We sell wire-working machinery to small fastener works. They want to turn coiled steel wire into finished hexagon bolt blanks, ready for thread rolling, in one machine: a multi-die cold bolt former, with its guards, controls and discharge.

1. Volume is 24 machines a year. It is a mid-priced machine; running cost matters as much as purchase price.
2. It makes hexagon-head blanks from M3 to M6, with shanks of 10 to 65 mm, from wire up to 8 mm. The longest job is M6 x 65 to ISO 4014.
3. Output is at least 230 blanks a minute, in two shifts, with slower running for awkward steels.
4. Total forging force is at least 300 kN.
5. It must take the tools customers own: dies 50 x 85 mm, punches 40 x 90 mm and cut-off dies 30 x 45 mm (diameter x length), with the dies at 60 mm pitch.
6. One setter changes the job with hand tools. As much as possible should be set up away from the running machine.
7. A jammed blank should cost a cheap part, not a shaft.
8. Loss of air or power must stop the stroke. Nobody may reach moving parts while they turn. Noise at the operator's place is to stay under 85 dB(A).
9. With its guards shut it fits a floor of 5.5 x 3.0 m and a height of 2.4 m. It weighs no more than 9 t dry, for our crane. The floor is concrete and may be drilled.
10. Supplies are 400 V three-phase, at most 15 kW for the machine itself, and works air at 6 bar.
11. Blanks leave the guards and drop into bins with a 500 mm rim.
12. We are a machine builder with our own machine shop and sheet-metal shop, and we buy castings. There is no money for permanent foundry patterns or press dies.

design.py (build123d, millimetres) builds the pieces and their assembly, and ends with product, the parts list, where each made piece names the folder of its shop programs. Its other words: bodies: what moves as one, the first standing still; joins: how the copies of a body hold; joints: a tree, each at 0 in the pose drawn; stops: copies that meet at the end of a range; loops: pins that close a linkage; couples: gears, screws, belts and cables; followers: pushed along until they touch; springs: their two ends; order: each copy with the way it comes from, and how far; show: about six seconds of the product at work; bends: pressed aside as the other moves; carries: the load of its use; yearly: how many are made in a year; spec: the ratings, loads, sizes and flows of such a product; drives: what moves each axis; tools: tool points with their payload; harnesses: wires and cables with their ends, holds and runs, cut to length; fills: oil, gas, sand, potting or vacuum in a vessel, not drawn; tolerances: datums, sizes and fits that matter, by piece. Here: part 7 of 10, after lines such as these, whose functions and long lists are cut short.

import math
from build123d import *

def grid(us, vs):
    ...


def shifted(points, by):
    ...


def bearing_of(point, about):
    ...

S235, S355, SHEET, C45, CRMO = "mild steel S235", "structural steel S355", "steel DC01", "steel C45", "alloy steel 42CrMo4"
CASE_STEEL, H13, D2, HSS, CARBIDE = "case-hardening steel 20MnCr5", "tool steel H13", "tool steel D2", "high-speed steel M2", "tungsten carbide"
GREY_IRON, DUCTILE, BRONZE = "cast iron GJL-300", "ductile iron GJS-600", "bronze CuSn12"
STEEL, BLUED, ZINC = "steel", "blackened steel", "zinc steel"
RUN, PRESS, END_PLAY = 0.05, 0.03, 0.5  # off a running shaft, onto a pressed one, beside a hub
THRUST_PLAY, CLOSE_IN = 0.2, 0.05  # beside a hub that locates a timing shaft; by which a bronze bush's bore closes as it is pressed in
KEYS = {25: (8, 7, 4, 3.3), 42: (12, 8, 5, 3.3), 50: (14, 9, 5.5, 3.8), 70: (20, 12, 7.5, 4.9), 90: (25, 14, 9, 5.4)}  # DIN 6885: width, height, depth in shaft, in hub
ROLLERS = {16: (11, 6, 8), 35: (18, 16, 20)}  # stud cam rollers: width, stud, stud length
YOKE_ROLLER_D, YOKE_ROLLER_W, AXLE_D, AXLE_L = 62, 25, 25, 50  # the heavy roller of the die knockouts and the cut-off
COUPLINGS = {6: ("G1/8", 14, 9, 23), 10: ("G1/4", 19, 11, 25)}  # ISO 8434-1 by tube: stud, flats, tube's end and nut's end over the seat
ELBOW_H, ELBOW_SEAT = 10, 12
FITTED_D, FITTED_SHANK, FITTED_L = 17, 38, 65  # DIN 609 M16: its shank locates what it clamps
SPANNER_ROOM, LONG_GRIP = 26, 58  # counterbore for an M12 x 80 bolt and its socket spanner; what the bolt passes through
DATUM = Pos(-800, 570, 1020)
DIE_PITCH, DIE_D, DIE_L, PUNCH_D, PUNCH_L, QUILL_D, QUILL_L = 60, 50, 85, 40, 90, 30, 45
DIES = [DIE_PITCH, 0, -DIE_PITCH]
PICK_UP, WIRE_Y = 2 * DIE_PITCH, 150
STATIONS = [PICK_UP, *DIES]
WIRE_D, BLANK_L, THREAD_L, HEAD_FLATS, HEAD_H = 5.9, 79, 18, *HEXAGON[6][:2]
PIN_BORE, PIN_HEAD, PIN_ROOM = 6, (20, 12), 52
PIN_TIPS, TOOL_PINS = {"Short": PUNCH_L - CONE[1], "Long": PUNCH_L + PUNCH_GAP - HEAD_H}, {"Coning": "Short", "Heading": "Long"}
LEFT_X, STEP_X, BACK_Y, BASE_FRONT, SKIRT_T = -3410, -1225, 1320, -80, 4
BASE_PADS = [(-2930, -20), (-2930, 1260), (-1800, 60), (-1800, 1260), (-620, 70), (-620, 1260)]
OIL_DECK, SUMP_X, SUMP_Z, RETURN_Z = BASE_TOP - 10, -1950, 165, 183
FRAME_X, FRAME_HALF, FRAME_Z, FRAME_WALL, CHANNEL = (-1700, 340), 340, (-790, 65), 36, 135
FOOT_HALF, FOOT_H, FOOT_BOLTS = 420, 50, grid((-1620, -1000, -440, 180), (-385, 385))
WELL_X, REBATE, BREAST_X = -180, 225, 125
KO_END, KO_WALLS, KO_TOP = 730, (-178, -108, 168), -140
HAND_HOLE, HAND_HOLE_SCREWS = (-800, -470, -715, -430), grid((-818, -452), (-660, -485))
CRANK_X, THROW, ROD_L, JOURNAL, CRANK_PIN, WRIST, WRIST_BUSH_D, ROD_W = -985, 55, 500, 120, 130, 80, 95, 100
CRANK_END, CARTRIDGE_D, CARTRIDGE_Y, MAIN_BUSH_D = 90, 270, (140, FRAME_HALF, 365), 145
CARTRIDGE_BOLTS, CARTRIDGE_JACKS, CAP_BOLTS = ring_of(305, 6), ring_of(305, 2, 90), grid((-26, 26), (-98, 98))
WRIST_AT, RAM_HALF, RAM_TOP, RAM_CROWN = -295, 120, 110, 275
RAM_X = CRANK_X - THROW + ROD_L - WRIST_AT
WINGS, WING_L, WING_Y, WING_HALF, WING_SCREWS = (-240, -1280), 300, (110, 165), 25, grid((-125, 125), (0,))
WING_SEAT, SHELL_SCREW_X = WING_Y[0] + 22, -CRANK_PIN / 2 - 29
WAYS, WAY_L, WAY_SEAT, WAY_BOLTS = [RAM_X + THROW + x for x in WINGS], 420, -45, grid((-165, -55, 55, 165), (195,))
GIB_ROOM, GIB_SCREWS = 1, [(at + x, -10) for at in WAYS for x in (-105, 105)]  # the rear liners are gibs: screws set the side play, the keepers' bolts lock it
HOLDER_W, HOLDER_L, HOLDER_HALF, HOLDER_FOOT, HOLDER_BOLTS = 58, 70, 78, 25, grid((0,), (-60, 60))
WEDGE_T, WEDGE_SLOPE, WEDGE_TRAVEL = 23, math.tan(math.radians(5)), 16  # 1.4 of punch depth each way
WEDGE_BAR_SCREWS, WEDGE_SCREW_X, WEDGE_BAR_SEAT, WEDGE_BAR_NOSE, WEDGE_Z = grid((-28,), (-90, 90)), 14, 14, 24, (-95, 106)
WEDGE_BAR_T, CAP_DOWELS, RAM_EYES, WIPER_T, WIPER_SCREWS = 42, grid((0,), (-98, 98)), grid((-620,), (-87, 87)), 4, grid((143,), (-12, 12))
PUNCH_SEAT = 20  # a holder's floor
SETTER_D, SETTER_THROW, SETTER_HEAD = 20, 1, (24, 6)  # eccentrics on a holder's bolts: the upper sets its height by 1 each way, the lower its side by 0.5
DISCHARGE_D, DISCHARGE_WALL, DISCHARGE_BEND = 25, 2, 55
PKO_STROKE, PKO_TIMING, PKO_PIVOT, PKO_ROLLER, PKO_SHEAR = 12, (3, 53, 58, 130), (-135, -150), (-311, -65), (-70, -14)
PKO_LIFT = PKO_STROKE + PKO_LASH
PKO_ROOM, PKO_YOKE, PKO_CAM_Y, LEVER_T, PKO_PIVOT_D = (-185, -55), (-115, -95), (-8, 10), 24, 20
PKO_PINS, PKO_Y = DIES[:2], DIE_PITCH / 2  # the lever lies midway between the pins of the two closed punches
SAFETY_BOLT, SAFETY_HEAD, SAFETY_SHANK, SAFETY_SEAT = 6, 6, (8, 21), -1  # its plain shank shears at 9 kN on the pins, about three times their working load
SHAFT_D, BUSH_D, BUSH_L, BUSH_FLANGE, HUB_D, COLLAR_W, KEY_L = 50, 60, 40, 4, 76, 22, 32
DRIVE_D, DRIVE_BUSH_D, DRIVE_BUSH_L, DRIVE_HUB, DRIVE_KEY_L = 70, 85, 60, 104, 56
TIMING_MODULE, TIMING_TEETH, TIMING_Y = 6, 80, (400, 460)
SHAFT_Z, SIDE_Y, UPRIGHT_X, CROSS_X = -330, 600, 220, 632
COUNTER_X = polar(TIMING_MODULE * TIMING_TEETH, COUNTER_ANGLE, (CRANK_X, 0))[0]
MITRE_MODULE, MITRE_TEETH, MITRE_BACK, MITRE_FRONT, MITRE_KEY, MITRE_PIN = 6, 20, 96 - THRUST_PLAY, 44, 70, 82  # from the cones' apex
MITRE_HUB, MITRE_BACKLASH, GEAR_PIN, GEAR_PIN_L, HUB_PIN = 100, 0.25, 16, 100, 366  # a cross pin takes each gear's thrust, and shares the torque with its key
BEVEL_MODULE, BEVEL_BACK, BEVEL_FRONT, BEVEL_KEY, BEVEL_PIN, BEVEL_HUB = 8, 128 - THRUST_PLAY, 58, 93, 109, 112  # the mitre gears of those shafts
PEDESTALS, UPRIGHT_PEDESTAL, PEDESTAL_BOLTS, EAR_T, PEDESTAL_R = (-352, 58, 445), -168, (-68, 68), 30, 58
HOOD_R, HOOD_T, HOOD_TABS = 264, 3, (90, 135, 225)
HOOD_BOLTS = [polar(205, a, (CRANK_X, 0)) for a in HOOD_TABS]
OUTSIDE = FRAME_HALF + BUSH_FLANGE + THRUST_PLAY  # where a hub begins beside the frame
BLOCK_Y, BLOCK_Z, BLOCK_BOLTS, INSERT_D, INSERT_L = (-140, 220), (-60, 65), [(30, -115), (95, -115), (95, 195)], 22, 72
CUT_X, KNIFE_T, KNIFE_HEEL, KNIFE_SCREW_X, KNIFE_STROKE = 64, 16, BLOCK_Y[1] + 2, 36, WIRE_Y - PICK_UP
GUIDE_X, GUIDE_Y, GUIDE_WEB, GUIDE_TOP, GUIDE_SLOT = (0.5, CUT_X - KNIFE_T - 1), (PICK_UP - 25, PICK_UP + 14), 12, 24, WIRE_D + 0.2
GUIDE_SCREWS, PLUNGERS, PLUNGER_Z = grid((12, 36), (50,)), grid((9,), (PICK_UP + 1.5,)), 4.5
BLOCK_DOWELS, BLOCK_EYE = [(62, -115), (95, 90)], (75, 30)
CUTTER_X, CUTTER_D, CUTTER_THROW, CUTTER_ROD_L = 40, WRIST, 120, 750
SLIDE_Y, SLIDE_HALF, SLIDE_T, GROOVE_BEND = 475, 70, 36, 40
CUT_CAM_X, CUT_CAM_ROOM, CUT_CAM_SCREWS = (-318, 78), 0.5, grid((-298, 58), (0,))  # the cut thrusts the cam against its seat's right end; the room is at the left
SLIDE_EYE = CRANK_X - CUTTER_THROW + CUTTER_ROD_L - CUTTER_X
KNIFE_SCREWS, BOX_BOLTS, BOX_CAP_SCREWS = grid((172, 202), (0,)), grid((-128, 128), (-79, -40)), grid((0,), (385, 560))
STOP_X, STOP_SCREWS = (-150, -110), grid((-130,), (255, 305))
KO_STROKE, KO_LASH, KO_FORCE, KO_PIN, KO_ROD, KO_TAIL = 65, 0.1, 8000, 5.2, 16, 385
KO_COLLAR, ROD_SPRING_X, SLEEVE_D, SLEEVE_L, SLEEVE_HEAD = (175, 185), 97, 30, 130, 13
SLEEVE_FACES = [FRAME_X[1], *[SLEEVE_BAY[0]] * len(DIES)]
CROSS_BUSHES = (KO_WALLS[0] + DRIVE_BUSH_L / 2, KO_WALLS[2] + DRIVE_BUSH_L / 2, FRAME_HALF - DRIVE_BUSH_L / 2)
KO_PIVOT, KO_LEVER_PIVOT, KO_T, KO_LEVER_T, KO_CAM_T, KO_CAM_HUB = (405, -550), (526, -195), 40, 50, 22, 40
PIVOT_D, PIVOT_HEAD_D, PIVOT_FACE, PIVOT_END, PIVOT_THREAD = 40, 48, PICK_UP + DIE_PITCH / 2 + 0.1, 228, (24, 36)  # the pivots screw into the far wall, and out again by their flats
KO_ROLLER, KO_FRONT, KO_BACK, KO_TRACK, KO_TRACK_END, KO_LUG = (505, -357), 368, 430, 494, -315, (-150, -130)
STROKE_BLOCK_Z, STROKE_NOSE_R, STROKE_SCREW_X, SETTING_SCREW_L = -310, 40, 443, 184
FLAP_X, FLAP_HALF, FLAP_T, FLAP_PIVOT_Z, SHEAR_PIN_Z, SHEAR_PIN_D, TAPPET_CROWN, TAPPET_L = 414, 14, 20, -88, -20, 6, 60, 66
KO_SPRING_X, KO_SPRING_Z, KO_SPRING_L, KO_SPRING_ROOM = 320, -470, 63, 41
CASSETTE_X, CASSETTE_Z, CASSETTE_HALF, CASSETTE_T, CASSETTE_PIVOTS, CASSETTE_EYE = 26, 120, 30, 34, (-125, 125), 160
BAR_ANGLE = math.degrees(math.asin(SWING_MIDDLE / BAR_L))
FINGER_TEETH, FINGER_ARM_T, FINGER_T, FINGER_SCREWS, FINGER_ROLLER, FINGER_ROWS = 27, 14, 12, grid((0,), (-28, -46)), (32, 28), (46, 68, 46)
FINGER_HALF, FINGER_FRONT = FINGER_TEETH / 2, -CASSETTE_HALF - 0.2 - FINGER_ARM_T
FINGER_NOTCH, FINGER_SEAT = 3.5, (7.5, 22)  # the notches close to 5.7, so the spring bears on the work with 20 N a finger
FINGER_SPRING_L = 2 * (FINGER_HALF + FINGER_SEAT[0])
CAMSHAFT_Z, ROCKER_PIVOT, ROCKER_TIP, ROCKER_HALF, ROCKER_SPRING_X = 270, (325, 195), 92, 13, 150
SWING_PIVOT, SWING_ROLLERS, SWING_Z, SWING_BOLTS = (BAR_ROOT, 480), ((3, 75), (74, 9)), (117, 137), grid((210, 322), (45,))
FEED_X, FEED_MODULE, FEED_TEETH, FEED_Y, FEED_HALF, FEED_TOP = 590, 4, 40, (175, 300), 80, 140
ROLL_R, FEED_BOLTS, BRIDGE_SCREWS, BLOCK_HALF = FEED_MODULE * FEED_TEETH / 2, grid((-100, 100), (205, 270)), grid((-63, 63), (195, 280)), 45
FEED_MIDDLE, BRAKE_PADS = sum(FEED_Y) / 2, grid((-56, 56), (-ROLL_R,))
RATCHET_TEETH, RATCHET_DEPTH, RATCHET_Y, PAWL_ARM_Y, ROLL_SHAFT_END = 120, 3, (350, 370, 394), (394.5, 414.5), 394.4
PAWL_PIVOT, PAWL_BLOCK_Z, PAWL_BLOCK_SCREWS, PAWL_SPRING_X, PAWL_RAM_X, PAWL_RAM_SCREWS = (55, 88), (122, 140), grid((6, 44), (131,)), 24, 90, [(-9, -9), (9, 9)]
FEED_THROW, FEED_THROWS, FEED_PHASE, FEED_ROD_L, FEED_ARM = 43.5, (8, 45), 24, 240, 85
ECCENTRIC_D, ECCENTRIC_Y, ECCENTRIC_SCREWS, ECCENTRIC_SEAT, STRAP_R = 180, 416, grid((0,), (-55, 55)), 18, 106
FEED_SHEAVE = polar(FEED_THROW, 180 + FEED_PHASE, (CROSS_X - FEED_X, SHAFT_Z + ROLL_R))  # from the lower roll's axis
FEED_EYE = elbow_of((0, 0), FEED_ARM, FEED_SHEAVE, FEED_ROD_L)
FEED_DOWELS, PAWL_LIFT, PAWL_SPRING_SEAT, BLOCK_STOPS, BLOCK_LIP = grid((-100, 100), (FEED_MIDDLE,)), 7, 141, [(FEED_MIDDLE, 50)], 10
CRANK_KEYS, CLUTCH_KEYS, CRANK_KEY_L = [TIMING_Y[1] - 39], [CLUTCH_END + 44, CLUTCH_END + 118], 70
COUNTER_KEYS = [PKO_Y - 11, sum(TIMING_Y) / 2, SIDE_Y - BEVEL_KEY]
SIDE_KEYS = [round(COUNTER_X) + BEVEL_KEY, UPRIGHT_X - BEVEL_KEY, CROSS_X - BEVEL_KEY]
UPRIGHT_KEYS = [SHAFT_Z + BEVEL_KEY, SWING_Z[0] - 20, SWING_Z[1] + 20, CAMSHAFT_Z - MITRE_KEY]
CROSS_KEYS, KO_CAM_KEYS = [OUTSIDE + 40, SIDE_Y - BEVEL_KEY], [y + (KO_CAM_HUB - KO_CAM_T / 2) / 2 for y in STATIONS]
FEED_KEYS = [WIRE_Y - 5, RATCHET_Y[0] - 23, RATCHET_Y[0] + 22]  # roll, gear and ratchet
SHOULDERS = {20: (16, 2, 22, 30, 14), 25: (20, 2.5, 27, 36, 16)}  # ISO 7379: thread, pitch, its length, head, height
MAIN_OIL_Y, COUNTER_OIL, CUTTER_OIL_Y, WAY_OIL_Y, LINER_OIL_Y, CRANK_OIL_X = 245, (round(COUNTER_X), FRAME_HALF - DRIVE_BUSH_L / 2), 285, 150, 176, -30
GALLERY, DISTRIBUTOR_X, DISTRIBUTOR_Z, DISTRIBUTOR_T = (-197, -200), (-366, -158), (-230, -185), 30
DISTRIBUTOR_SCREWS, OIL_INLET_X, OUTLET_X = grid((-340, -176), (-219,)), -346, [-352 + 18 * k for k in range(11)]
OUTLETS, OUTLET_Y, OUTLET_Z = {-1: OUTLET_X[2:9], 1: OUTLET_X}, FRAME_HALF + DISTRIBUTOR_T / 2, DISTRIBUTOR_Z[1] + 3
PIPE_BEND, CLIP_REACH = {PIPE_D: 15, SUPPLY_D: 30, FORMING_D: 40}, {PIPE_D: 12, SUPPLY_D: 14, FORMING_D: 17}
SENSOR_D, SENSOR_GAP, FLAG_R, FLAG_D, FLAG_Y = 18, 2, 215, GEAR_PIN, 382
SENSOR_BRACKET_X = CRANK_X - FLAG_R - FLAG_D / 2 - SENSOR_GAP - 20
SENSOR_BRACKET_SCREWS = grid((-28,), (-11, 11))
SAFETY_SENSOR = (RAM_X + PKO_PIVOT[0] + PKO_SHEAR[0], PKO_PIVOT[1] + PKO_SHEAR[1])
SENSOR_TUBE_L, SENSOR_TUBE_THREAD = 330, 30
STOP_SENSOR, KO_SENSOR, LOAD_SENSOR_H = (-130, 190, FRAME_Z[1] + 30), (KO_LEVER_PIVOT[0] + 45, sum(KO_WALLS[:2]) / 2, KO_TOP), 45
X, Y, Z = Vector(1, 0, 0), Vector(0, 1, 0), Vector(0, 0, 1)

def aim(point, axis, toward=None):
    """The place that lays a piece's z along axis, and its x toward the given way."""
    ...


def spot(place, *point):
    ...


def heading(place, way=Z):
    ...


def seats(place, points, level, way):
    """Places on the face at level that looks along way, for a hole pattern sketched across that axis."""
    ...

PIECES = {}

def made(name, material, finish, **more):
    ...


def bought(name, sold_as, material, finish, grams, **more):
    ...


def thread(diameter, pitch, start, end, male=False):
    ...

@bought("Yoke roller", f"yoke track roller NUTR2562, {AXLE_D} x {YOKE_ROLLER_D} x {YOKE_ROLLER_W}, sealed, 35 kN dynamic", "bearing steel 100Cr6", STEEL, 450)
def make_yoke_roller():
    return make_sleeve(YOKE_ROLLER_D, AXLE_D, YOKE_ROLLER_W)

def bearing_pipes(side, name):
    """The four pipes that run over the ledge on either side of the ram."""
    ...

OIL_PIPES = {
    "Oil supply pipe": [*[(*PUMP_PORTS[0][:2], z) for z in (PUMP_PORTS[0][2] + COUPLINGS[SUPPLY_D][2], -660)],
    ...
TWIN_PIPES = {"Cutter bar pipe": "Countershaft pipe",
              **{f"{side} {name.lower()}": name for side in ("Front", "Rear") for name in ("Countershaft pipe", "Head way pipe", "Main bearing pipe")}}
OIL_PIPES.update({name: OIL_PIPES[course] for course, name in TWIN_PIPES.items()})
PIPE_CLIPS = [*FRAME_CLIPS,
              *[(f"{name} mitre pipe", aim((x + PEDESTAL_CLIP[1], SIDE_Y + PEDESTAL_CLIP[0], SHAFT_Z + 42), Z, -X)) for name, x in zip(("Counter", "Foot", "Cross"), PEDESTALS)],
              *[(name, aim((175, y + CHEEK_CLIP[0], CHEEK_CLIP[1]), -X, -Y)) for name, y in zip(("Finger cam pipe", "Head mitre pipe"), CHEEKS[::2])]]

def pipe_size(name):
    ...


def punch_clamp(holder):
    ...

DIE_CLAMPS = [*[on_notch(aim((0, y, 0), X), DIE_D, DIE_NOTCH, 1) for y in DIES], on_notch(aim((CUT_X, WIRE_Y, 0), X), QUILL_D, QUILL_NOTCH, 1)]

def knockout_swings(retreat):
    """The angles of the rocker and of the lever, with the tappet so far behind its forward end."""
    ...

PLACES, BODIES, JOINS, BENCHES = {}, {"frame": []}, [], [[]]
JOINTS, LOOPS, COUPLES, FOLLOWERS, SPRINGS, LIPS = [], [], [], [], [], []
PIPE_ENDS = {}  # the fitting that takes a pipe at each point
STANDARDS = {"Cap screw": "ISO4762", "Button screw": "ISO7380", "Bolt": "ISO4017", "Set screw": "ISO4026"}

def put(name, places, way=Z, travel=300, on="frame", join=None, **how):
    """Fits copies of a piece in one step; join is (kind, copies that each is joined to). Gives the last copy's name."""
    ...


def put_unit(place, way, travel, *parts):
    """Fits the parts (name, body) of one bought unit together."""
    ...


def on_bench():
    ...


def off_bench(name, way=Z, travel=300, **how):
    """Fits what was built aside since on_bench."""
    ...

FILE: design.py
def screws(kind, size, length, places, on="frame", travel=0, **how):
    name = f"{kind} M{size}x{length}"
    PIECES[name] = {"bought": f"{STANDARDS[kind]} M{size}x{length}"}
    return put(name, places, heading(places[0]), travel or length + 2, on, **how)


def nuts(size, places, on="frame", travel=25, **how):
    PIECES[f"Nut M{size}"] = {"bought": f"ISO4032 M{size}"}
    return put(f"Nut M{size}", places, heading(places[0]), travel, on, **how)


def dowel(size, length, place, on, *into, sunk=0):
    PIECES[f"Dowel {size}x{length}"] = {"bought": f"ISO2338 {size}x{length}"}
    return put(f"Dowel {size}x{length}", place, heading(place[0] if isinstance(place, list) else place), length + sunk + 2, on, ("press", *into))


def keys(shaft, place, diameter, length, middles, on):
    width, height, depth, _ = KEYS[diameter]
    name = f"Key {width}x{height}x{length}"
    bought(name, f"parallel key DIN6885 A {width} x {height} x {length}, steel C45", C45, STEEL, round(width * height * length * 0.0073))
    return put(name, [place * Pos(diameter / 2 - depth, 0, z) for z in middles], heading(place, X), 20, on, ("press", shaft))


def set_screw(place, diameter, at, on, travel=30):
    """The M8 set screw of a hub, with its tip on the shaft."""
    return screws("Set screw", 8, 10, [place * aim((0, (diameter - RUN) / 2 + 10, at), Y)], on, travel)


def cam_roller(diameter, place, on, lever):
    width, stud, length = ROLLERS[diameter]
    bought(f"Cam roller {diameter}", f"needle cam roller {diameter} x {width} on a press-in stud {stud}", "bearing steel 100Cr6", STEEL, round(0.006 * (diameter ** 2 * width + stud ** 2 * length)))
    return put(f"Cam roller {diameter}", place, heading(place), length + 5, on, ("press", lever))


def joint(name, kind, on, moves, at, axis, **more):
    JOINTS.append({"name": name, "type": kind, "on": on, "moves": moves, "at": list(at), "axis": list(axis), **more})


def loop(a, b, at, axis):
    LOOPS.append({"between": [a, b], "at": list(at), "axis": list(axis)})


def geared(follows, drive, ratio, follower, driver, **more):
    COUPLES.append({"follows": follows, "drive": drive, "ratio": ratio, "between": [follower, driver], **more})


def spring(name, place, length, foot, head, way=None, travel=None):
    copy = put(name, place, heading(place) if way is None else way, travel or length, foot)
    SPRINGS.append({"copy": copy, "from": [foot, list(place.position)], "to": [head, list(spot(place, 0, 0, length))]})
    return copy


def copies(name, piece):
    return [place * piece for place in PLACES[name]]


def shaft_y(x, z):
    """The place of a shaft of the press that lies along y; its z is the press's y."""
    return DATUM * aim((x, 0, z), Y)


def slid(place, along):
    return place * Pos(0, 0, along)


def turned_round(place, along):
    return place * Pos(0, 0, along) * Rot(180, 0, 0)


def eye_bush(bore, outside, length, places, on, into):
    name = f"Eye bush {bore}x{outside}x{length}"
    bought(name, f"self-lubricating bronze bush ISO 4379 {bore} x {outside} x {length}", BRONZE, "bronze", round(0.007 * (outside ** 2 - bore ** 2) * length))
    places = places if isinstance(places, list) else [places]
    return put(name, [slid(p, 0.1) for p in places], heading(places[0]), length + 12, on, ("press", into))


def shoulder_screw(diameter, length, places, on):
    size, pitch, threaded, head, height = SHOULDERS[diameter]
    name = f"Shoulder screw {diameter}x{length}"
    grams = round(0.006 * (size ** 2 * threaded + diameter ** 2 * length + head ** 2 * height))
    bought(name, f"shoulder screw ISO 7379 {diameter} x {length}, M{size}", CRMO, BLUED, grams, threads=[thread(size, pitch, -threaded, 0, True)])
    places = places if isinstance(places, list) else [places]
    return put(name, places, heading(places[0]), length + threaded + 2, on)


def shaft_bush(place, into, travel=60, on="frame", name="Shaft bush"):
    return put(name, place, heading(place), travel, on, ("press", into))


def hub(name, place, way, travel, on, screw_at, bore=SHAFT_D):
    """Slides a keyed hub on and locks it."""
    copy = put(name, place, way, travel, on)
    set_screw(place, bore, screw_at, on)
    return copy


def collar(place, on, travel=40):
    return hub("Shaft collar", place, heading(place), travel, on, COLLAR_W / 2, DRIVE_D)


def pinned(name, place, way, travel, on, pin_at):
    """Slides a keyed gear onto the shaft of its body, and pins it."""
    gear = put(name, place, way, travel, on)
    dowel(GEAR_PIN, GEAR_PIN_L, place * aim((0, -GEAR_PIN_L / 2, pin_at), Y), on, gear, f"{on.capitalize()}-1", sunk=20)
    return gear


def mitre(place, on):
    return pinned("Mitre gear", place, heading(place), 70, on, -MITRE_PIN)


def drive_mitre(place, on, travel=90):
    return pinned("Drive mitre gear", place, heading(place), travel, on, -BEVEL_PIN)


def fitted_bolts(points):
    """A pair of them, which come in on either side of what they hold."""
    middle = Vector(*points[0]) / 2 + Vector(*points[1]) / 2
    for point in points:
        aside = (Vector(*point) - middle).normalized() * 25
        put("Fitted bolt", seats(DATUM, [point], FRAME_HALF + EAR_T, Y), path=[[0, FITTED_L + 2, 0], [aside.X, 0, aside.Y], [0, 350, 0]])


def nipples(places, on="frame"):
    put("Grease nipple", places, heading(places[0]), 45, on)


def fit_frame():
    put("Base pad", [Pos(x, y, 0) for x, y in BASE_PADS])
    put("Base", Pos(), join=("rests", *BODIES["frame"]))
    put("Frame", DATUM)
    screws("Cap screw", 20, 90, seats(DATUM, FOOT_BOLTS, FRAME_Z[0] + FOOT_H, Z))
    put("Oil return pipe", aim((SUMP_X, BASE_FRONT, RETURN_Z), -Y), -Y, 30)
    nipples(seats(DATUM, grid(CROSS_BUSHES, (SHAFT_Z,)), KO_END, X))
    dowel(12, 40, seats(DATUM, BLOCK_DOWELS, BLOCK_Z[0] - 22, Z) + seats(DATUM, shifted(FEED_DOWELS, (FEED_X, 0)), KO_TOP - 22, Z), "frame", "Frame-1")


def fit_crank():
    crank = shaft_y(CRANK_X, 0)
    put("Crankshaft", crank, -Y, 900, "crank")
    put("Screw plug", crank * Pos(CRANK_OIL_X, 0, TIMING_Y[1] - 1), Y, 20, "crank")
    for side, place in (("far", crank), ("near", crank * Rot(0, 180, 0))):
        on_bench()
        cartridge = put("Bearing cartridge", place)
        put("Main bush", place, -heading(place), 240, join=("press", cartridge))
        put("Crank seal", turned_round(place, CARTRIDGE_Y[2] - 1), heading(place), 20, join=("press", cartridge))
        off_bench(f"{side} main bearing", heading(place), 620)
    screws("Cap screw", 16, 50, seats(crank, CARTRIDGE_BOLTS, CARTRIDGE_Y[2], Z))
    screws("Cap screw", 16, 50, seats(crank, CARTRIDGE_BOLTS[1::2], -CARTRIDGE_Y[2], -Z))  # the other three come with the flywheel guard
    put("Gear hood", crank, Y, 150)
    screws("Bolt", 8, 16, seats(DATUM, HOOD_BOLTS, FRAME_HALF + HOOD_T, Y))
    joint("crank", "hinge", "frame", "crank", crank.position, Y)


def fit_ram():
    ram, rod = DATUM * Pos(RAM_X, 0, 0), DATUM * Pos(CRANK_X - THROW, 0, 0)
    ways = [DATUM * Pos(x, 0, 0) * Rot(0, 0, turn) for x in WAYS for turn in (0, 180)]
    put("Way liner", ways)
    put("Rod shell", rod * aim((0, 0, 0), Y, -X), on="rod", path=[[-90, 0, 0], [0, 0, 400]])
    on_bench()
    cap = put("Rod cap", rod, on="rod")
    dowel(12, 40, seats(rod, CAP_DOWELS, -22, X), "rod", cap)
    screws("Cap screw", 8, 25, seats(rod, [(0, 0)], SHELL_SCREW_X, -X), "rod", 42)
    off_bench("rod cap", path=[[-100, 0, 0], [0, 0, 450]])
    put("Rod shell", rod * aim((0, 0, 0), Y), on="rod", path=[[90, 0, 0], [0, 0, 400]])
    on_bench()
    put("Ram", ram, on="ram")
    on_bench()
    put("Connecting rod", rod, on="rod")
    put("Wrist bush", rod * aim((ROD_L, -ROD_W / 2, 0), Y), Y, 120, "rod", ("press", "Connecting rod-1"))
    off_bench("connecting rod", -Z, 350)
    put("Wrist pin", ram * aim((WRIST_AT, 0, 0), Y), Y, 260, "ram")
    for turn in (0, 180):
        wings = [ram * Pos(x, 0, 0) * Rot(0, 0, turn) for x in WINGS]
        put("Slide plate", wings, heading(wings[0], Y), 40, "ram")
        screws("Cap screw", 12, 40, [p for wing in wings for p in seats(wing, WING_SCREWS, WING_SEAT, Y)], "ram")
    wipers = [ram * Pos(WINGS[0] + WING_L / 2, 0, 0) * Rot(turn, 0, 0) for turn in (0, 180)]
    put("Way wiper", wipers, X, 5, "ram")
    screws("Button screw", 4, 8, [p for wiper in wipers for p in seats(wiper, WIPER_SCREWS, WIPER_T, X)], "ram")
    put("Discharge tube", ram, on="ram", path=[[PKO_ROOM[1] - 1, 0, 0], [0, 0, -250]])
    screws("Set screw", 12, 30, seats(ram, [(PKO_ROOM[1] / 2, 0)], DIES[2] - DISCHARGE_D / 2 - 30, -Y), "ram", 50)
    # Punch knockout
    pivot = ram * Pos(PKO_PIVOT[0], PKO_Y, PKO_PIVOT[1])
    put("Punch pin yoke", ram, on="punch pins")
    for y in PKO_PINS:
        spring("Punch pin spring", ram * aim((PKO_ROOM[1], y, 0), -X), PKO_ROOM[1] - PKO_YOKE[1], "ram", "punch pins", Z, 300)
    put("Punch pin", seats(ram, grid(PKO_PINS, (0,)), 0, X), X, 150, "punch pins", ("press", "Punch pin yoke-1"))
    on_bench()
    lever = put("Punch knockout lever", pivot, on="punch lever")
    eye_bush(PKO_PIVOT_D, PKO_PIVOT_D + 6, LEVER_T, pivot * aim((0, -LEVER_T / 2, 0), Y), "punch lever", lever)
    arm = put("Punch knockout arm", pivot * Pos(0, LEVER_T / 2, 0), Y, 50, "punch lever")
    eye_bush(PKO_PIVOT_D, PKO_PIVOT_D + 6, LEVER_T, pivot * aim((0, LEVER_T / 2, 0), Y), "punch lever", arm)
    put("Safety bolt", seats(pivot, [PKO_SHEAR], SAFETY_SEAT, -Y), -Y, 40, "punch lever")
    roller = cam_roller(35, seats(pivot, [PKO_ROLLER], LEVER_T / 2, -Y)[0], "punch lever", arm)
    off_bench("punch knockout lever", -Z, 300)
    put("Clamp collar 20", [pivot * aim((0, y, 0), Y) for y in (-LEVER_T / 2 - 14.2, 1.5 * LEVER_T + 0.2)], -Z, 150, "ram", ("clamp", "Rocker shaft-1"))
    put("Rocker shaft", pivot * aim((0, -PKO_Y, 0), Y), Y, 260, "ram")
    set_screw(pivot * aim((0, -PKO_Y, 0), Y), PKO_PIVOT_D, 100, "ram")
    # Punches
    put("Punch wedge", [ram * Pos(0, y, 0) for y in DIES], X, 130, "ram")
    holders, ((_, low), (_, high)) = [ram * Pos(WEDGE_T, y, 0) for y in DIES], HOLDER_BOLTS
    put("Punch holder", holders, X, 110, "ram")
    setters = aim((HOLDER_FOOT, SETTER_THROW, high), X), aim((HOLDER_FOOT, 0, low + SETTER_THROW), X, Z)
    put("Holder eccentric", [holder * setter for holder in holders for setter in setters], X, 20, "ram")
    screws("Bolt", 12, 80, [p for holder in holders for p in seats(holder, HOLDER_BOLTS, HOLDER_FOOT + SETTER_HEAD[1], X)], "ram")
    tools, pins = {kind: ram * aim((WEDGE_T + PUNCH_SEAT, y, 0), X) for kind, y in zip(TOOL_PINS, DIES)}, {}
    for kind, place in tools.items():
        on_bench()
        put(f"{kind} punch", place, on="ram")
        spring("Punch pin spring", turned_round(place, PIN_ROOM), PIN_ROOM - PIN_HEAD[1], "ram", f"{kind.lower()} pin", travel=60)
        made(f"{TOOL_PINS[kind]} tool pin", HSS, STEEL)
        pins[kind] = put(f"{TOOL_PINS[kind]} tool pin", place, -X, PUNCH_L, f"{kind.lower()} pin")
        off_bench(f"{kind.lower()} tool", X, 85)
    put("Trimming punch", holders[2] * aim((PUNCH_SEAT, 0, 0), X), X, 85, "ram")
    screws("Set screw", 12, 30, [slid(punch_clamp(holder), 30) for holder in holders], "ram")
    put("Wedge bar", slid(ram, RAM_TOP), on="ram")
    screws("Cap screw", 10, 30, seats(ram, WEDGE_BAR_SCREWS, RAM_TOP + WEDGE_BAR_SEAT, Z), "ram", 65)
    put("Nut M12", seats(ram, grid((WEDGE_SCREW_X,), DIES), RAM_TOP + WEDGE_BAR_NOSE, -Z), X, 40, "ram")
    screws("Bolt", 12, 80, seats(ram, grid((WEDGE_SCREW_X,), DIES), RAM_TOP + WEDGE_BAR_T, Z), "ram")
    off_bench("ram", path=[[90, 0, 0], [0, 0, 600]])
    screws("Set screw", 12, 30, seats(DATUM, GIB_SCREWS, REBATE + 30, Y), travel=120)
    put("Keeper", ways)
    screws("Cap screw", 16, 140, [p for way in ways for p in seats(way, WAY_BOLTS, FRAME_Z[1], Z)])
    screws("Cap screw", 20, 90, seats(rod, CAP_BOLTS, -60, -X), "rod", path=[[-145, 0, 0], [0, 0, 520]])
    joint("big end", "hinge", "crank", "rod", rod.position, Y)
    joint("ram", "slide", "frame", "ram", ram.position, X, range=[0, 2 * THROW])
    loop("rod", "ram", spot(ram, WRIST_AT, 0, 0), Y)
    joint("punch lever", "hinge", "ram", "punch lever", pivot.position, Y, range=[-0.2, 5.4])
    joint("punch knockout", "slide", "ram", "punch pins", ram.position, X, range=[0, PKO_LIFT])
    FOLLOWERS.append({"joint": "punch lever", "between": [roller, "Punch knockout cam-1"], "toward": -1})
    FOLLOWERS.append({"joint": "punch knockout", "between": ["Punch pin yoke-1", "Punch knockout lever-1"], "toward": -1})
    for n, (kind, place) in enumerate(tools.items(), 1):
        joint(f"{kind.lower()} pin", "slide", "ram", f"{kind.lower()} pin", spot(place, 0, 0, PIN_ROOM + 10), X, range=[0, PKO_STROKE])
        FOLLOWERS.append({"joint": f"{kind.lower()} pin", "between": [pins[kind], f"Punch pin-{n}"], "toward": -1})


def fit_countershaft():
    crank, shaft, body = shaft_y(CRANK_X, 0), shaft_y(COUNTER_X, SHAFT_Z), "countershaft"
    put("Punch knockout cam", slid(shaft, PKO_Y), on=body, path=[[0, 0, -235], [0, -530, 0]])
    on_bench()
    copy = put("Countershaft", shaft, on=body)
    keys(copy, shaft, DRIVE_D, DRIVE_KEY_L, COUNTER_KEYS[:1], body)
    off_bench(body, Y, 900)
    set_screw(shaft, DRIVE_D, PKO_Y - 20, body, 200)
    shaft_bush(slid(shaft, FRAME_HALF), "Frame-1", 300, name="Drive bush")
    shaft_bush(turned_round(shaft, -FRAME_HALF), "Frame-1", 100, name="Drive bush")
    collar(turned_round(shaft, -OUTSIDE), body)
    put("Hand hole cover", DATUM * Pos(0, -FRAME_HALF, 0), -Y, 20)
    screws("Bolt", 8, 16, seats(DATUM, HAND_HOLE_SCREWS, -FRAME_HALF - 4, -Y))
    keys(copy, shaft, DRIVE_D, DRIVE_KEY_L, COUNTER_KEYS[1:], body)
    pinned("Countershaft gear", shaft, Y, 250, body, HUB_PIN)
    keys("Crankshaft-1", crank, CRANK_END, CRANK_KEY_L, CRANK_KEYS, "crank")
    on_bench()
    gear = put("Crank gear", crank, on="crank", join=("press", "Crankshaft-1"))
    dowel(FLAG_D, GEAR_PIN_L, seats(crank, [(-FLAG_R, 0)], TIMING_Y[1], -Z), "crank", gear)
    off_bench("crank gear", Y, 200)
    joint(body, "hinge", "frame", body, shaft.position, Y)
    geared(body, "crank", -1, "Countershaft gear-1", "Crank gear-1")
    return drive_mitre(slid(shaft, SIDE_Y), body)


def fit_dies():
    on_bench()
    put("Die block", DATUM)
    for name, y in zip(("Reducing insert", "Extruding insert", "Trimming insert"), DIES):
        on_bench()
        case = put("Die case", DATUM * aim((0, y, 0), X))
        put(name, DATUM * aim((0, y, 0), X), -X, 90, join=("press", case))
        off_bench(name.lower(), -X, 100)
    put("Cut-off die", DATUM * aim((CUT_X, WIRE_Y, 0), X), -X, 130)
    screws("Set screw", 12, 30, [slid(DATUM * clamp, 30) for clamp in DIE_CLAMPS], travel=60)
    put("Blank guide", DATUM, -X, 60)
    put("Ball plunger", seats(DATUM, PLUNGERS, PLUNGER_Z, Z), Z, 70)
    screws("Cap screw", 8, 25, seats(DATUM, GUIDE_SCREWS, GUIDE_Y[0] + GUIDE_WEB, Y))
    off_bench("die block", Z, 400)
    screws("Cap screw", 16, 140, seats(DATUM, BLOCK_BOLTS, BLOCK_Z[1] - 17, Z))
    put("Wire tube", DATUM * aim((FRAME_X[1], WIRE_Y, 0), X), X, 450, join=("press", "Frame-1"))


def fit_knockout_rod(rod, y, face):
    line = DATUM * aim((0, y, 0), X)
    spring("Knockout rod spring", slid(line, ROD_SPRING_X), KO_COLLAR[0] - ROD_SPRING_X, "frame", rod, X, 650)
    on_bench()
    copy = put("Knockout rod", line, on=rod)
    put("Knockout pin", line, -X, 30, rod)
    put("Knockout pin nut", line, -X, 120, rod)
    off_bench(rod, X, 750)
    on_bench()
    put("Backing sleeve", slid(line, KO_COLLAR[1] + KO_STROKE))
    put("Sleeve lock nut", slid(line, face), -X, SLEEVE_L)
    off_bench(f"{rod} sleeve", X, 150)
    joint(rod, "slide", "frame", rod, spot(line, 0, 0, KO_COLLAR[1]), X, range=[0, KO_STROKE])
    return copy


def fit_knockout_rocker(rocker, y):
    """Gives the tappet and the stroke block."""
    side, line, screw = DATUM * Pos(0, y, 0), DATUM * aim((0, y, 0), X), DATUM * Pos(STROKE_SCREW_X, y, 0)
    spring("Knockout spring", DATUM * aim((KO_SPRING_X, y, KO_SPRING_Z), X), KO_SPRING_L, "frame", rocker, X, 420)
    on_bench()
    beam = put("Knockout rocker", side, on=rocker)
    eye_bush(PIVOT_D, PIVOT_D + 6, DIE_PITCH, slid(shaft_y(*KO_PIVOT), y - DIE_PITCH / 2), rocker, beam)
    flap = put("Tappet flap", side, Z, 120, rocker)
    dowel(12, KO_T, seats(side, [(FLAP_X, FLAP_PIVOT_Z)], -KO_T / 2, Y), rocker, beam)
    put("Shear pin", seats(side, [(FLAP_X, SHEAR_PIN_Z)], 0, Y), Y, KO_T + 2, rocker, ("press", beam, flap))
    tappet = put("Tappet", slid(line, KO_TAIL), -X, TAPPET_L, rocker)
    nuts(12, [slid(line, FLAP_X + FLAP_HALF)], rocker)
    on_bench()
    put("Setting screw", slid(screw, KO_LUG[0]), on=rocker)
    block = put("Stroke block", side, -Z, 45, rocker)
    off_bench(f"{rocker} screw", path=[[0, 0, -45], [100, 0, 0]])
    nuts(12, [slid(screw, KO_LUG[1])], rocker)
    off_bench(rocker, path=[[90, 0, 0], [0, -12, 0], [0, 0, 650]])
    return tappet, block


def fit_knockout():
    shaft, body = shaft_y(CROSS_X, SHAFT_Z), "cross shaft"
    rods = dict(zip(["blank pusher"] + [f"die knockout {n}" for n in (1, 2, 3)], STATIONS))
    tails = [fit_knockout_rod(rod, y, face) for (rod, y), face in zip(rods.items(), SLEEVE_FACES)]
    rockers, levers = [fit_knockout_rocker(f"{rod} rocker", y) for rod, y in rods.items()], []
    put("Knockout pivot", shaft_y(*KO_PIVOT), -Y, 480)
    for rod, y in rods.items():
        on, axle = f"{rod} lever", slid(shaft_y(*KO_ROLLER), y)
        on_bench()
        lever = put("Knockout lever", DATUM * Pos(0, y, 0), on=on)
        eye_bush(PIVOT_D, PIVOT_D + 6, DIE_PITCH, slid(shaft_y(*KO_LEVER_PIVOT), y - DIE_PITCH / 2), on, lever)
        levers.append((lever, put("Yoke roller", slid(axle, -YOKE_ROLLER_W / 2), -Z, 70, on)))
        dowel(AXLE_D, AXLE_L, slid(axle, -AXLE_L / 2), on, lever)
        off_bench(on, X, 300)
    put("Knockout pivot", shaft_y(*KO_LEVER_PIVOT), -Y, 480)
    put("Drive bush", turned_round(shaft, KO_WALLS[2]), join=("press", "Frame-1"), path=[[0, -80, 0], [400, 0, 0]])
    cams = [put("Trimming cam" if y == DIES[-1] else "Knockout cam", slid(shaft, y), X, 400, body) for y in STATIONS]
    on_bench()
    copy = put("Cross shaft", shaft, on=body)
    keys(copy, shaft, DRIVE_D, DRIVE_KEY_L, KO_CAM_KEYS, body)
    off_bench(body, -Y, 1000)
    for y in STATIONS:
        set_screw(shaft, DRIVE_D, y + (KO_CAM_T / 2 + KO_CAM_HUB) / 2, body)
    shaft_bush(slid(shaft, FRAME_HALF), "Frame-1", 300, name="Drive bush")
    shaft_bush(turned_round(shaft, KO_WALLS[0]), "Frame-1", 100, name="Drive bush")
    collar(turned_round(shaft, KO_WALLS[0] - BUSH_FLANGE - THRUST_PLAY), body)
    keys(copy, shaft, DRIVE_D, DRIVE_KEY_L, CROSS_KEYS[:1], body)
    pinned("Feed flange", shaft, Y, 250, body, HUB_PIN)
    joint(body, "hinge", "frame", body, shaft.position, Y)
    swings = [[-0.1, round(swing + 0.15, 1)] for swing in knockout_swings(KO_STROKE + KO_LASH)]
    for (rod, y), tail, (tappet, block), (lever, roller), cam in zip(rods.items(), tails, rockers, levers, cams):
        joint(f"{rod} rocker", "hinge", "frame", f"{rod} rocker", spot(shaft_y(*KO_PIVOT), 0, 0, y), Y, range=swings[0])
        joint(f"{rod} lever", "hinge", "frame", f"{rod} lever", spot(shaft_y(*KO_LEVER_PIVOT), 0, 0, y), -Y, range=swings[1])
        for name, pair in ((f"{rod} lever", [roller, cam]), (f"{rod} rocker", [block, lever]), (rod, [tail, tappet])):
            FOLLOWERS.append({"joint": name, "between": pair, "toward": 1})


def fit_feed():
    nip, lower, upper, cross = DATUM * Pos(FEED_X, 0, 0), shaft_y(FEED_X, -ROLL_R), shaft_y(FEED_X, ROLL_R), shaft_y(CROSS_X, SHAFT_Z)
    arm = slid(nip, -ROLL_R)

    def roll_shaft(name, place, body, middles):
        keys(put(name, place, Y, 220, body), place, SHAFT_D, KEY_L, middles, body)
        hub("Feed roll", place, -Y, 70, body, WIRE_Y - 22)
        return hub("Feed gear", place, Y, 150, body, RATCHET_Y[0] - 10)

    on_bench()
    housing = put("Feed housing", nip)
    shaft_bush(slid(lower, FEED_Y[1]), housing)
    shaft_bush(turned_round(lower, FEED_Y[0]), housing)
    put("Feed brake spring", seats(nip, BRAKE_PADS, FEED_Y[1] - 50, Y), Y, 60)
    brake = put("Feed brake pad", seats(nip, BRAKE_PADS, FEED_Y[1] - 12, Y), Y, 30)
    driver = roll_shaft("Lower roll shaft", lower, "feed", FEED_KEYS)
    hub("Ratchet", lower, Y, 100, "feed", RATCHET_Y[0] + 10)
    on_bench()
    block = put("Roll block", nip, on="roll lift")
    shaft_bush(slid(upper, FEED_Y[1]), block, on="roll lift")
    shaft_bush(turned_round(upper, FEED_Y[0]), block, on="roll lift")
    driven = roll_shaft("Upper roll shaft", upper, "upper roll", FEED_KEYS[:2])
    off_bench("upper roll", Z, 200)
    for way in (-X, X):
        screws("Cap screw", 12, 40, seats(nip, BLOCK_STOPS, way.X * FEED_HALF, way))
    nipples(seats(nip, [(FEED_MIDDLE, -ROLL_R)], -FEED_HALF, -X))
    nipples(seats(nip, [(FEED_MIDDLE, ROLL_R)], BLOCK_HALF - RUN, X), "roll lift")
    on_bench()
    cylinder = nip * Pos(0, FEED_MIDDLE, FEED_TOP + 25)
    put("Feed bridge", slid(nip, FEED_TOP))
    put_unit(cylinder, Z, 60, ("Roll cylinder", "frame"), ("Roll cylinder rod", "roll lift"))
    screws("Cap screw", 10, 30, seats(cylinder, grid((-36, 36), (-36, 36)), -14, -Z))
    off_bench("roll cylinder", Z, 100)
    screws("Cap screw", 12, 40, seats(nip, BRIDGE_SCREWS, FEED_TOP + 25, Z))
    on_bench()
    face = arm * Pos(0, PAWL_ARM_Y[0], 0)
    pawl, lifter = face * Pos(PAWL_PIVOT[0], -25, PAWL_PIVOT[1]), face * Pos(PAWL_RAM_X, -15, PAWL_BLOCK_Z[1])
    put("Pawl arm", arm, on="pawl arm")
    eye_bush(25, 32, 20, slid(lower, ROLL_SHAFT_END), "pawl arm", "Pawl arm-1")
    on_bench()
    put("Pawl block", face, on="pawl arm")
    put_unit(lifter, Z, 40, ("Pawl cylinder", "pawl arm"), ("Pawl cylinder rod", "pawl lift"))
    screws("Cap screw", 4, 25, seats(lifter, PAWL_RAM_SCREWS, PAWL_BLOCK_Z[0] - PAWL_BLOCK_Z[1], -Z), "pawl arm", 28)
    spring("Punch pin spring", face * aim((PAWL_SPRING_X, -13, PAWL_SPRING_SEAT), -Z), PIN_ROOM - PIN_HEAD[1], "pawl arm", "pawl")  # the same spring holds the pawl in, with 55 N
    off_bench("pawl block", -Y, 50)
    screws("Cap screw", 6, 25, seats(face, PAWL_BLOCK_SCREWS, -13, -Y), "pawl arm", 45)
    put("Pawl", pawl, -Y, 50, "pawl")
    shoulder_screw(20, 25, seats(face, [PAWL_PIVOT], 0, -Y), "pawl arm")
    off_bench("pawl arm", Y, 100)
    shoulder_screw(25, 20, slid(lower, ROLL_SHAFT_END), "feed")
    off_bench("wire feed", Z, 500)
    screws("Cap screw", 16, 50, seats(nip, FEED_BOLTS, KO_TOP + 25, Z))
    sheave, eye = cross * Rot(0, 0, -FEED_PHASE) * Pos(-FEED_THROW, 0, ECCENTRIC_Y), seats(arm, [FEED_EYE], PAWL_ARM_Y[1], Y)[0]
    strap = Pos(sheave.position) * Rot(0, 90 - bearing_of(FEED_EYE, FEED_SHEAVE), 0)
    on_bench()
    put("Feed rod", strap, on="feed rod")
    eye_bush(20, 26, LEVER_T, slid(eye, END_PLAY), "feed rod", "Feed rod-1")
    nipples(seats(strap, [(0, 11)], -STRAP_R - 3, -Z), "feed rod")
    off_bench("feed rod", Y, 200)
    shoulder_screw(20, 25, eye, "pawl arm")
    put("Feed eccentric", sheave, Y, 200, "cross shaft")
    screws("Cap screw", 12, 40, seats(cross * Rot(0, 0, -FEED_PHASE), ECCENTRIC_SCREWS, ECCENTRIC_Y + ECCENTRIC_SEAT, Z), "cross shaft")
    keys("Cross shaft-1", cross, DRIVE_D, DRIVE_KEY_L, CROSS_KEYS[1:], "cross shaft")
    joint("feed rod", "hinge", "cross shaft", "feed rod", spot(sheave, 0, 0, 11), Y)
    joint("pawl arm", "hinge", "frame", "pawl arm", spot(lower, 0, 0, sum(PAWL_ARM_Y) / 2), Y)
    loop("feed rod", "pawl arm", spot(eye, 0, 0, 12), Y)
    joint("pawl lift", "slide", "pawl arm", "pawl lift", lifter.position, -Z, range=[0, PAWL_LIFT])
    joint("pawl", "hinge", "pawl arm", "pawl", spot(pawl, 0, 12, 0), Y, range=[0, 12])
    joint("feed", "hinge", "frame", "feed", spot(lower, 0, 0, FEED_MIDDLE), -Y, holds_by=[brake, driver])
    joint("roll lift", "slide", "frame", "roll lift", spot(upper, 0, 0, FEED_MIDDLE), Z, range=[0, 4])
    joint("upper roll", "hinge", "roll lift", "upper roll", spot(upper, 0, 0, FEED_MIDDLE), Y)
    geared("upper roll", "feed", 1, driven, driver)
    FOLLOWERS.append({"joint": "pawl", "between": ["Pawl-1", "Pawl cylinder rod-1"], "toward": -1})
    FOLLOWERS.append({"joint": "feed", "between": ["Ratchet-1", "Pawl-1"], "pushed": True})
    return drive_mitre(slid(cross, SIDE_Y), "cross shaft")


def fit_side_shaft(counter_gear, cross_gear):
    shaft, body = DATUM * aim((0, SIDE_Y, SHAFT_Z), X, -Z), "side shaft"

    def pedestal(n, way, travel):
        on_bench()
        place = slid(shaft, PEDESTALS[n])
        shaft_bush(slid(place, DRIVE_BUSH_L / 2), put("Shaft pedestal", place), 80, name="Drive bush")
        nipples(seats(place, [(0, 0)], PEDESTAL_R, Y))
        off_bench(f"pedestal {n + 1}", way, travel)

    on_bench()
    copy = put("Side shaft", shaft, on=body)
    keys(copy, shaft, DRIVE_D, DRIVE_KEY_L, SIDE_KEYS[1:2], body)
    middle = drive_mitre(slid(shaft, UPRIGHT_X), body, 500)
    pedestal(2, X, 200)
    pedestal(1, -X, 750)
    collar(turned_round(shaft, PEDESTALS[1] - DRIVE_BUSH_L / 2 - THRUST_PLAY), body, 700)
    pedestal(0, -X, 300)
    keys(copy, shaft, DRIVE_D, DRIVE_KEY_L, SIDE_KEYS[::2], body)
    first, last = drive_mitre(turned_round(shaft, COUNTER_X), body), drive_mitre(slid(shaft, CROSS_X), body)
    off_bench(body, Y, 350)
    for x in PEDESTALS:
        fitted_bolts(grid((x,), [SHAFT_Z + z for z in PEDESTAL_BOLTS]))
    joint(body, "hinge", "frame", body, shaft.position, X)
    geared(body, "countershaft", 1, first, counter_gear)
    geared("cross shaft", body, -1, cross_gear, last)

    upright, body = DATUM * Pos(UPRIGHT_X, SIDE_Y, 0), "upright shaft"
    on_bench()
    plate = put("Swing plate", DATUM)
    shaft_bush(slid(upright, FRAME_Z[1]), plate)
    nipples(seats(upright, [(0, FRAME_Z[1] - BUSH_L / 2)], 45, Y))
    put("Swing post", DATUM * Pos(*SWING_PIVOT, FRAME_Z[1]), join=("press", plate))
    copy = put("Upright shaft", upright, -Z, 220, body)
    on_bench()
    low = slid(upright, UPRIGHT_PEDESTAL) * Rot(0, 180, 0)
    shaft_bush(slid(low, DRIVE_BUSH_L / 2), put("Shaft pedestal", low), 80, name="Drive bush")
    nipples(seats(low, [(0, 0)], PEDESTAL_R, Y))
    off_bench("upright pedestal", -Z, 150)
    keys(copy, upright, DRIVE_D, DRIVE_KEY_L, UPRIGHT_KEYS[:1], body)
    keys(copy, upright, SHAFT_D, KEY_L, UPRIGHT_KEYS[1:], body)
    hub("Swing return cam", upright, Z, 200, body, (SWING_Z[0] - 19 + FRAME_Z[1] + BUSH_FLANGE + THRUST_PLAY) / 2)
    hub("Swing cam", upright, Z, 150, body, (SWING_Z[1] + 19 + CAMSHAFT_Z - MITRE_BACK) / 2)
    foot, head = drive_mitre(turned_round(upright, SHAFT_Z), body), mitre(slid(upright, CAMSHAFT_Z), body)
    off_bench(body, Z, 650)
    put("Fitted bolt", seats(DATUM, SWING_BOLTS, FRAME_HALF + EAR_T, Y), Y, FITTED_L + 2)
    fitted_bolts(grid([UPRIGHT_X + x for x in PEDESTAL_BOLTS], (UPRIGHT_PEDESTAL,)))
    joint(body, "hinge", "frame", body, upright.position, Z)
    geared(body, "side shaft", 1, foot, middle)
    return head


def fit_cutter():
    bar = DATUM * Pos(CUTTER_X, 0, 0)
    slide, pin = bar * Pos(0, SLIDE_Y, 0), bar * Pos(0, SLIDE_Y - KNIFE_STROKE / 2, 0)
    crank_pin, wrist = slid(shaft_y(CRANK_X - CUTTER_THROW, 0), TIMING_Y[1]), slid(shaft_y(CUTTER_X + SLIDE_EYE, 0), SLIDE_Y)
    put("Wrist bush", bar * aim((0, CUTTER_OIL_Y - ROD_W / 2, 0), Y), Y, 450, join=("press", "Frame-1"))
    on_bench()
    put("Cutter bar", bar, on="knife")
    put("Knife", DATUM * Pos(CUT_X - KNIFE_T, 0, 0), X, 60, "knife")
    screws("Cap screw", 8, 25, seats(DATUM, KNIFE_SCREWS, KNIFE_SCREW_X, -X), "knife")
    on_bench()
    put("Cam slide", slide, on="cam slide")
    put("Cut-off cam", slide, Y, 80, "cam slide")
    screws("Bolt", 12, 80, seats(slide, CUT_CAM_SCREWS, LONG_GRIP, Y), "cam slide", 95)
    roller = put("Yoke roller", slid(pin, -YOKE_ROLLER_W / 2), on="knife")
    on_bench()
    rod = put("Cutter rod", DATUM * Pos(CRANK_X - CUTTER_THROW, SLIDE_Y, 0), on="cutter rod")
    eye_bush(25, 32, 20, crank_pin, "cutter rod", rod)
    eye_bush(25, 32, 20, slid(wrist, -10), "cutter rod", rod)
    off_bench("cutter rod", Z, 100)
    dowel(AXLE_D, AXLE_L, slid(wrist, -AXLE_L / 2), "cam slide", "Cam slide-1", sunk=SLIDE_HALF - AXLE_L / 2)
    off_bench("cam slide", Y, 150)
    for turn in (0, 180):
        eye_bush(25, 32, 20, slid(pin * Rot(turn, 0, 0), YOKE_ROLLER_W / 2), "knife", "Cutter bar-1")
    dowel(AXLE_D, AXLE_L, slid(pin, -AXLE_L / 2), "knife", roller, sunk=20)
    off_bench("cutter", Y, 600)
    shoulder_screw(25, 20, crank_pin, "crank")
    joint("cutter rod", "hinge", "crank", "cutter rod", spot(crank_pin, 0, 0, 15), Y)
    joint("cam slide", "slide", "frame", "cam slide", slide.position, X, range=[0, 2 * CUTTER_THROW])
    loop("cutter rod", "cam slide", spot(wrist, 0, 0, 15), Y)
    joint("knife", "slide", "frame", "knife", spot(bar, 0, REBATE + 60, 0), Y, range=[0, KNIFE_STROKE + 0.1])
    FOLLOWERS.append({"joint": "knife", "between": [roller, "Cut-off cam-1"], "toward": 1})

def fit_cutter_box():
    bar = DATUM * Pos(CUTTER_X, 0, 0)
    put("Cutter box", bar, path=[[0, 0, -SLIDE_T - 1.5], [0, 400, 0]])
    screws("Cap screw", 16, 50, seats(bar, BOX_BOLTS, FRAME_HALF + EAR_T, Y))
    caps = [bar * Pos(x, 0, SLIDE_T / 2 + RUN) for x in (-75, 75)]
    put("Cutter box cap", caps[0], Y, 350)
    on_bench()
    put("Cutter box cap", caps[1])
    put("Screw plug", caps[1] * Pos(0, SLIDE_Y, 20), Z, 20)
    off_bench("plugged cap", Y, 350)
    screws("Cap screw", 12, 40, [p for cap in caps for p in seats(cap, BOX_CAP_SCREWS, 20, Z)])
    on_bench()
    put("Wire stop bracket", DATUM)
    put("Wire stop", DATUM * aim((CUT_X - BLANK_L, WIRE_Y, 0), X), X, 80)
    nuts(16, [DATUM * aim((STOP_X[1], WIRE_Y, 0), X)], travel=130)
    off_bench("wire stop", Z, 400)
    screws("Cap screw", 12, 40, seats(DATUM, STOP_SCREWS, FRAME_Z[1] + 20, Z))


def clip_down(diameter, place, *pipe):
    bought(f"Pipe clip {diameter}", f"pipe clip DIN 72571 for tube {diameter}", SHEET, ZINC, 0.3 * diameter)
    clip = put(f"Pipe clip {diameter}", place, heading(place), 15, join=("clamp", *pipe))
    screws("Button screw", 4, 8, [place * Pos(CLIP_REACH[diameter], 0, 1)], travel=28)
    return clip


def clip_pipe(name, copy):
    for place in [DATUM * place for held, place in PIPE_CLIPS if held == name]:
        clip_down(pipe_size(name), place, copy)


def lay_pipes(*names, **how):
    """Sets oil pipes into their couplings, whose cutting rings bite them, and clips them down."""
    def plane_of(course):
        return aim(course[0], Z, Vector(*course[-1][:2]) - Vector(*course[0][:2]))

    for name in names:
        course, piece = OIL_PIPES[name], TWIN_PIPES.get(name, name)
        place = DATUM if piece == name else DATUM * plane_of(course) * plane_of(OIL_PIPES[piece]).inverse()
        made(piece, S235, "copper")
        clip_pipe(name, put(piece, place, Z, 700, join=("crimp", *[PIPE_ENDS[end] for end in (course[0], course[-1]) if end in PIPE_ENDS]), **how))


def fit_oil_lines():
    for side, name in ((-1, "Front distributor"), (1, "Rear distributor")):
        put("Gallery O-ring", seats(DATUM, [GALLERY], side * (FRAME_HALF + 0.75), Y * side), Y * side, 10)
        block = put(name, DATUM, Y * side, 150)
        screws("Cap screw", 6, 25, seats(DATUM, DISTRIBUTOR_SCREWS, side * OUTLET_Y, Y * side), travel=45)
        PIPE_ENDS.update({(x, side * OUTLET_Y, OUTLET_Z): block for x in [OIL_INLET_X, *OUTLETS[side]]})
    to_ports = [*bearing_pipes(-1, "Front"), *bearing_pipes(1, "Rear"), "Cam slide pipe", "Cutter bar pipe"]
    for name, k in [("Oil supply pipe", 0), ("Oil switch pipe", 0), *[(name, -1) for name in to_ports]]:
        diameter, end = pipe_size(name), OIL_PIPES[name][k]
        PIPE_ENDS[end] = put(f"Pipe coupling {diameter}", slid(DATUM * Pos(*end), -COUPLINGS[diameter][2]), Z, 30)
    lay_pipes("Oil supply pipe", path=[[0, 0, 18], [0, -600, 0]])
    lay_pipes("Cross mitre pipe", path=[[0, 0, 22], [0, 165, 0], [60, 0, 0], [0, 0, 28], [1000, 0, 0]])
    lay_pipes("Foot mitre pipe", "Counter mitre pipe", "Timing gear pipe", path=[[0, 0, 28], [0, 400, 0]])
    lay_pipes(*to_ports[:-1], "Knockout cam pipe")


def fit_oil_watch():
    """The lines to the gauge in the wall and to the pressure switch on the air panel."""
    for name, way, aside in (("Oil gauge pipe", -X, [[0, -10, 0], [-228, 0, 0]]), ("Oil switch pipe", X, [[0, -80, 0]])):
        end = OIL_PIPES[name][-1]
        PIPE_ENDS[end] = put("Pipe elbow", slid(DATUM * aim(end, Z, way), -ELBOW_SEAT), path=[list(way * 70), [0, -80, 0], [0, 0, 1200]])
        lay_pipes(name, path=[[0, 0, 16], *aside, [0, 0, 1300]])


def fit_sensors():
    bracket, flag = DATUM * Pos(SENSOR_BRACKET_X, 0, 0), DATUM * aim((SENSOR_BRACKET_X, FLAG_Y, 0), X, Z)
    on_bench()
    put("Sensor bracket", bracket)
    put("Proximity sensor", slid(flag, 20), X, 70)
    put("Sensor nut", flag, X, 30)
    put("Sensor nut", slid(flag, -7), -X, 45)
    off_bench("dead centre sensor", -X, 500)
    screws("Button screw", 6, 12, seats(bracket, SENSOR_BRACKET_SCREWS, FRAME_HALF + 3, Y))
    holder = seats(DATUM, [SAFETY_SENSOR], -FRAME_HALF, -Y)[0]
    on_bench()
    put("Proximity sensor", turned_round(holder, SAFETY_HEAD - SAFETY_SEAT + SENSOR_GAP - FRAME_HALF - PKO_Y))
    put("Sensor tube", holder, -Y, 50)
    put("Sensor nut", turned_round(holder, -SENSOR_TUBE_L), Y, 40)
    off_bench("safety bolt sensor", -Y, 380)
    put("Load sensor", [DATUM * Pos(*at) for at in (STOP_SENSOR, KO_SENSOR)], Z, 60)


def build_cassette(place, body, name):
    """A cassette with its three pairs of fingers; gives the pairs' rollers and its far pivot bush."""
    cassette, rollers = put("Cassette", place, on=body), []
    spindles = [[place * aim((0, y + side * FINGER_HALF, 0), X) for side in (-1, 1)] for y in DIES]
    bush = eye_bush(16, 22, 30, [place * Pos(0, y, -15) for y in CASSETTE_PIVOTS], body, cassette)
    put("Guide bush", sum(spindles, []), heading(spindles[0][0]), 70, body, ("press", cassette))
    for n, (pair, row) in enumerate(zip(spindles, FINGER_ROWS), 1):
        near, far, gears = f"{name} {n}", f"{name} {n} mate", []
        for spindle, on, turn in ((pair[1], far, 0), (pair[0], near, 180)):
            gears.append(put("Finger spindle", spindle, heading(spindle), 130, on))
            arm = put("Finger arm", slid(spindle, FINGER_FRONT + FINGER_ARM_T * bool(turn)) * Rot(0, turn, 0), -heading(spindle), 40, on)
            dowel(3, 20, spindle * aim((10, 0, FINGER_FRONT + FINGER_ARM_T / 2), -X), on, arm, gears[-1])
            put("Finger", slid(spindle, FINGER_FRONT - FINGER_T / 2) * Rot(0, turn, 0), -heading(spindle), 30, on)
            screws("Cap screw", 4, 25, seats(spindle, FINGER_SCREWS, FINGER_FRONT - FINGER_T, -Z), on)
        spring("Finger spring", pair[0] * aim((-FINGER_SEAT[0], FINGER_SEAT[1], FINGER_FRONT + FINGER_ARM_T / 2), X), FINGER_SPRING_L, near, far, heading(place), 40)
        lever = put("Finger lever", slid(pair[0], row), heading(pair[0]), 60, near)
        dowel(3, 20, pair[0] * aim((0, 10, row), -Y), near, lever, gears[1])
        rollers.append(cam_roller(16, pair[0] * Pos(*FINGER_ROLLER, row + 4), near, lever))
        joint(near, "hinge", body, near, pair[0].position, -heading(pair[0]), range=[-0.2, 7.8])
        joint(far, "hinge", body, far, pair[1].position, heading(pair[1]))
        geared(far, near, 1, *gears)
    return rollers, bush


def fit_swing_lever():
    swing = DATUM * Pos(*SWING_PIVOT, SWING_Z[0])
    on_bench()
    lever = put("Swing lever", swing, on="transfer")
    eye_bush(25, 32, 20, swing, "transfer", lever)
    roller = cam_roller(35, swing * Pos(*SWING_ROLLERS[0], 19.9), "transfer", lever)
    cam_roller(35, turned_round(swing * Pos(*SWING_ROLLERS[1]), 0.1), "transfer", lever)
    off_bench("swing lever", path=[[-45, -80, 0], [0, 0, 300]])
    shoulder_screw(25, 20, swing, "frame")
    joint("transfer", "hinge", "frame", "transfer", spot(swing, 0, 0, 10), Z, range=[-0.2, round(2 * BAR_ANGLE + 0.2, 1)])
    FOLLOWERS.append({"joint": "transfer", "between": [roller, "Swing cam-1"], "toward": -1})
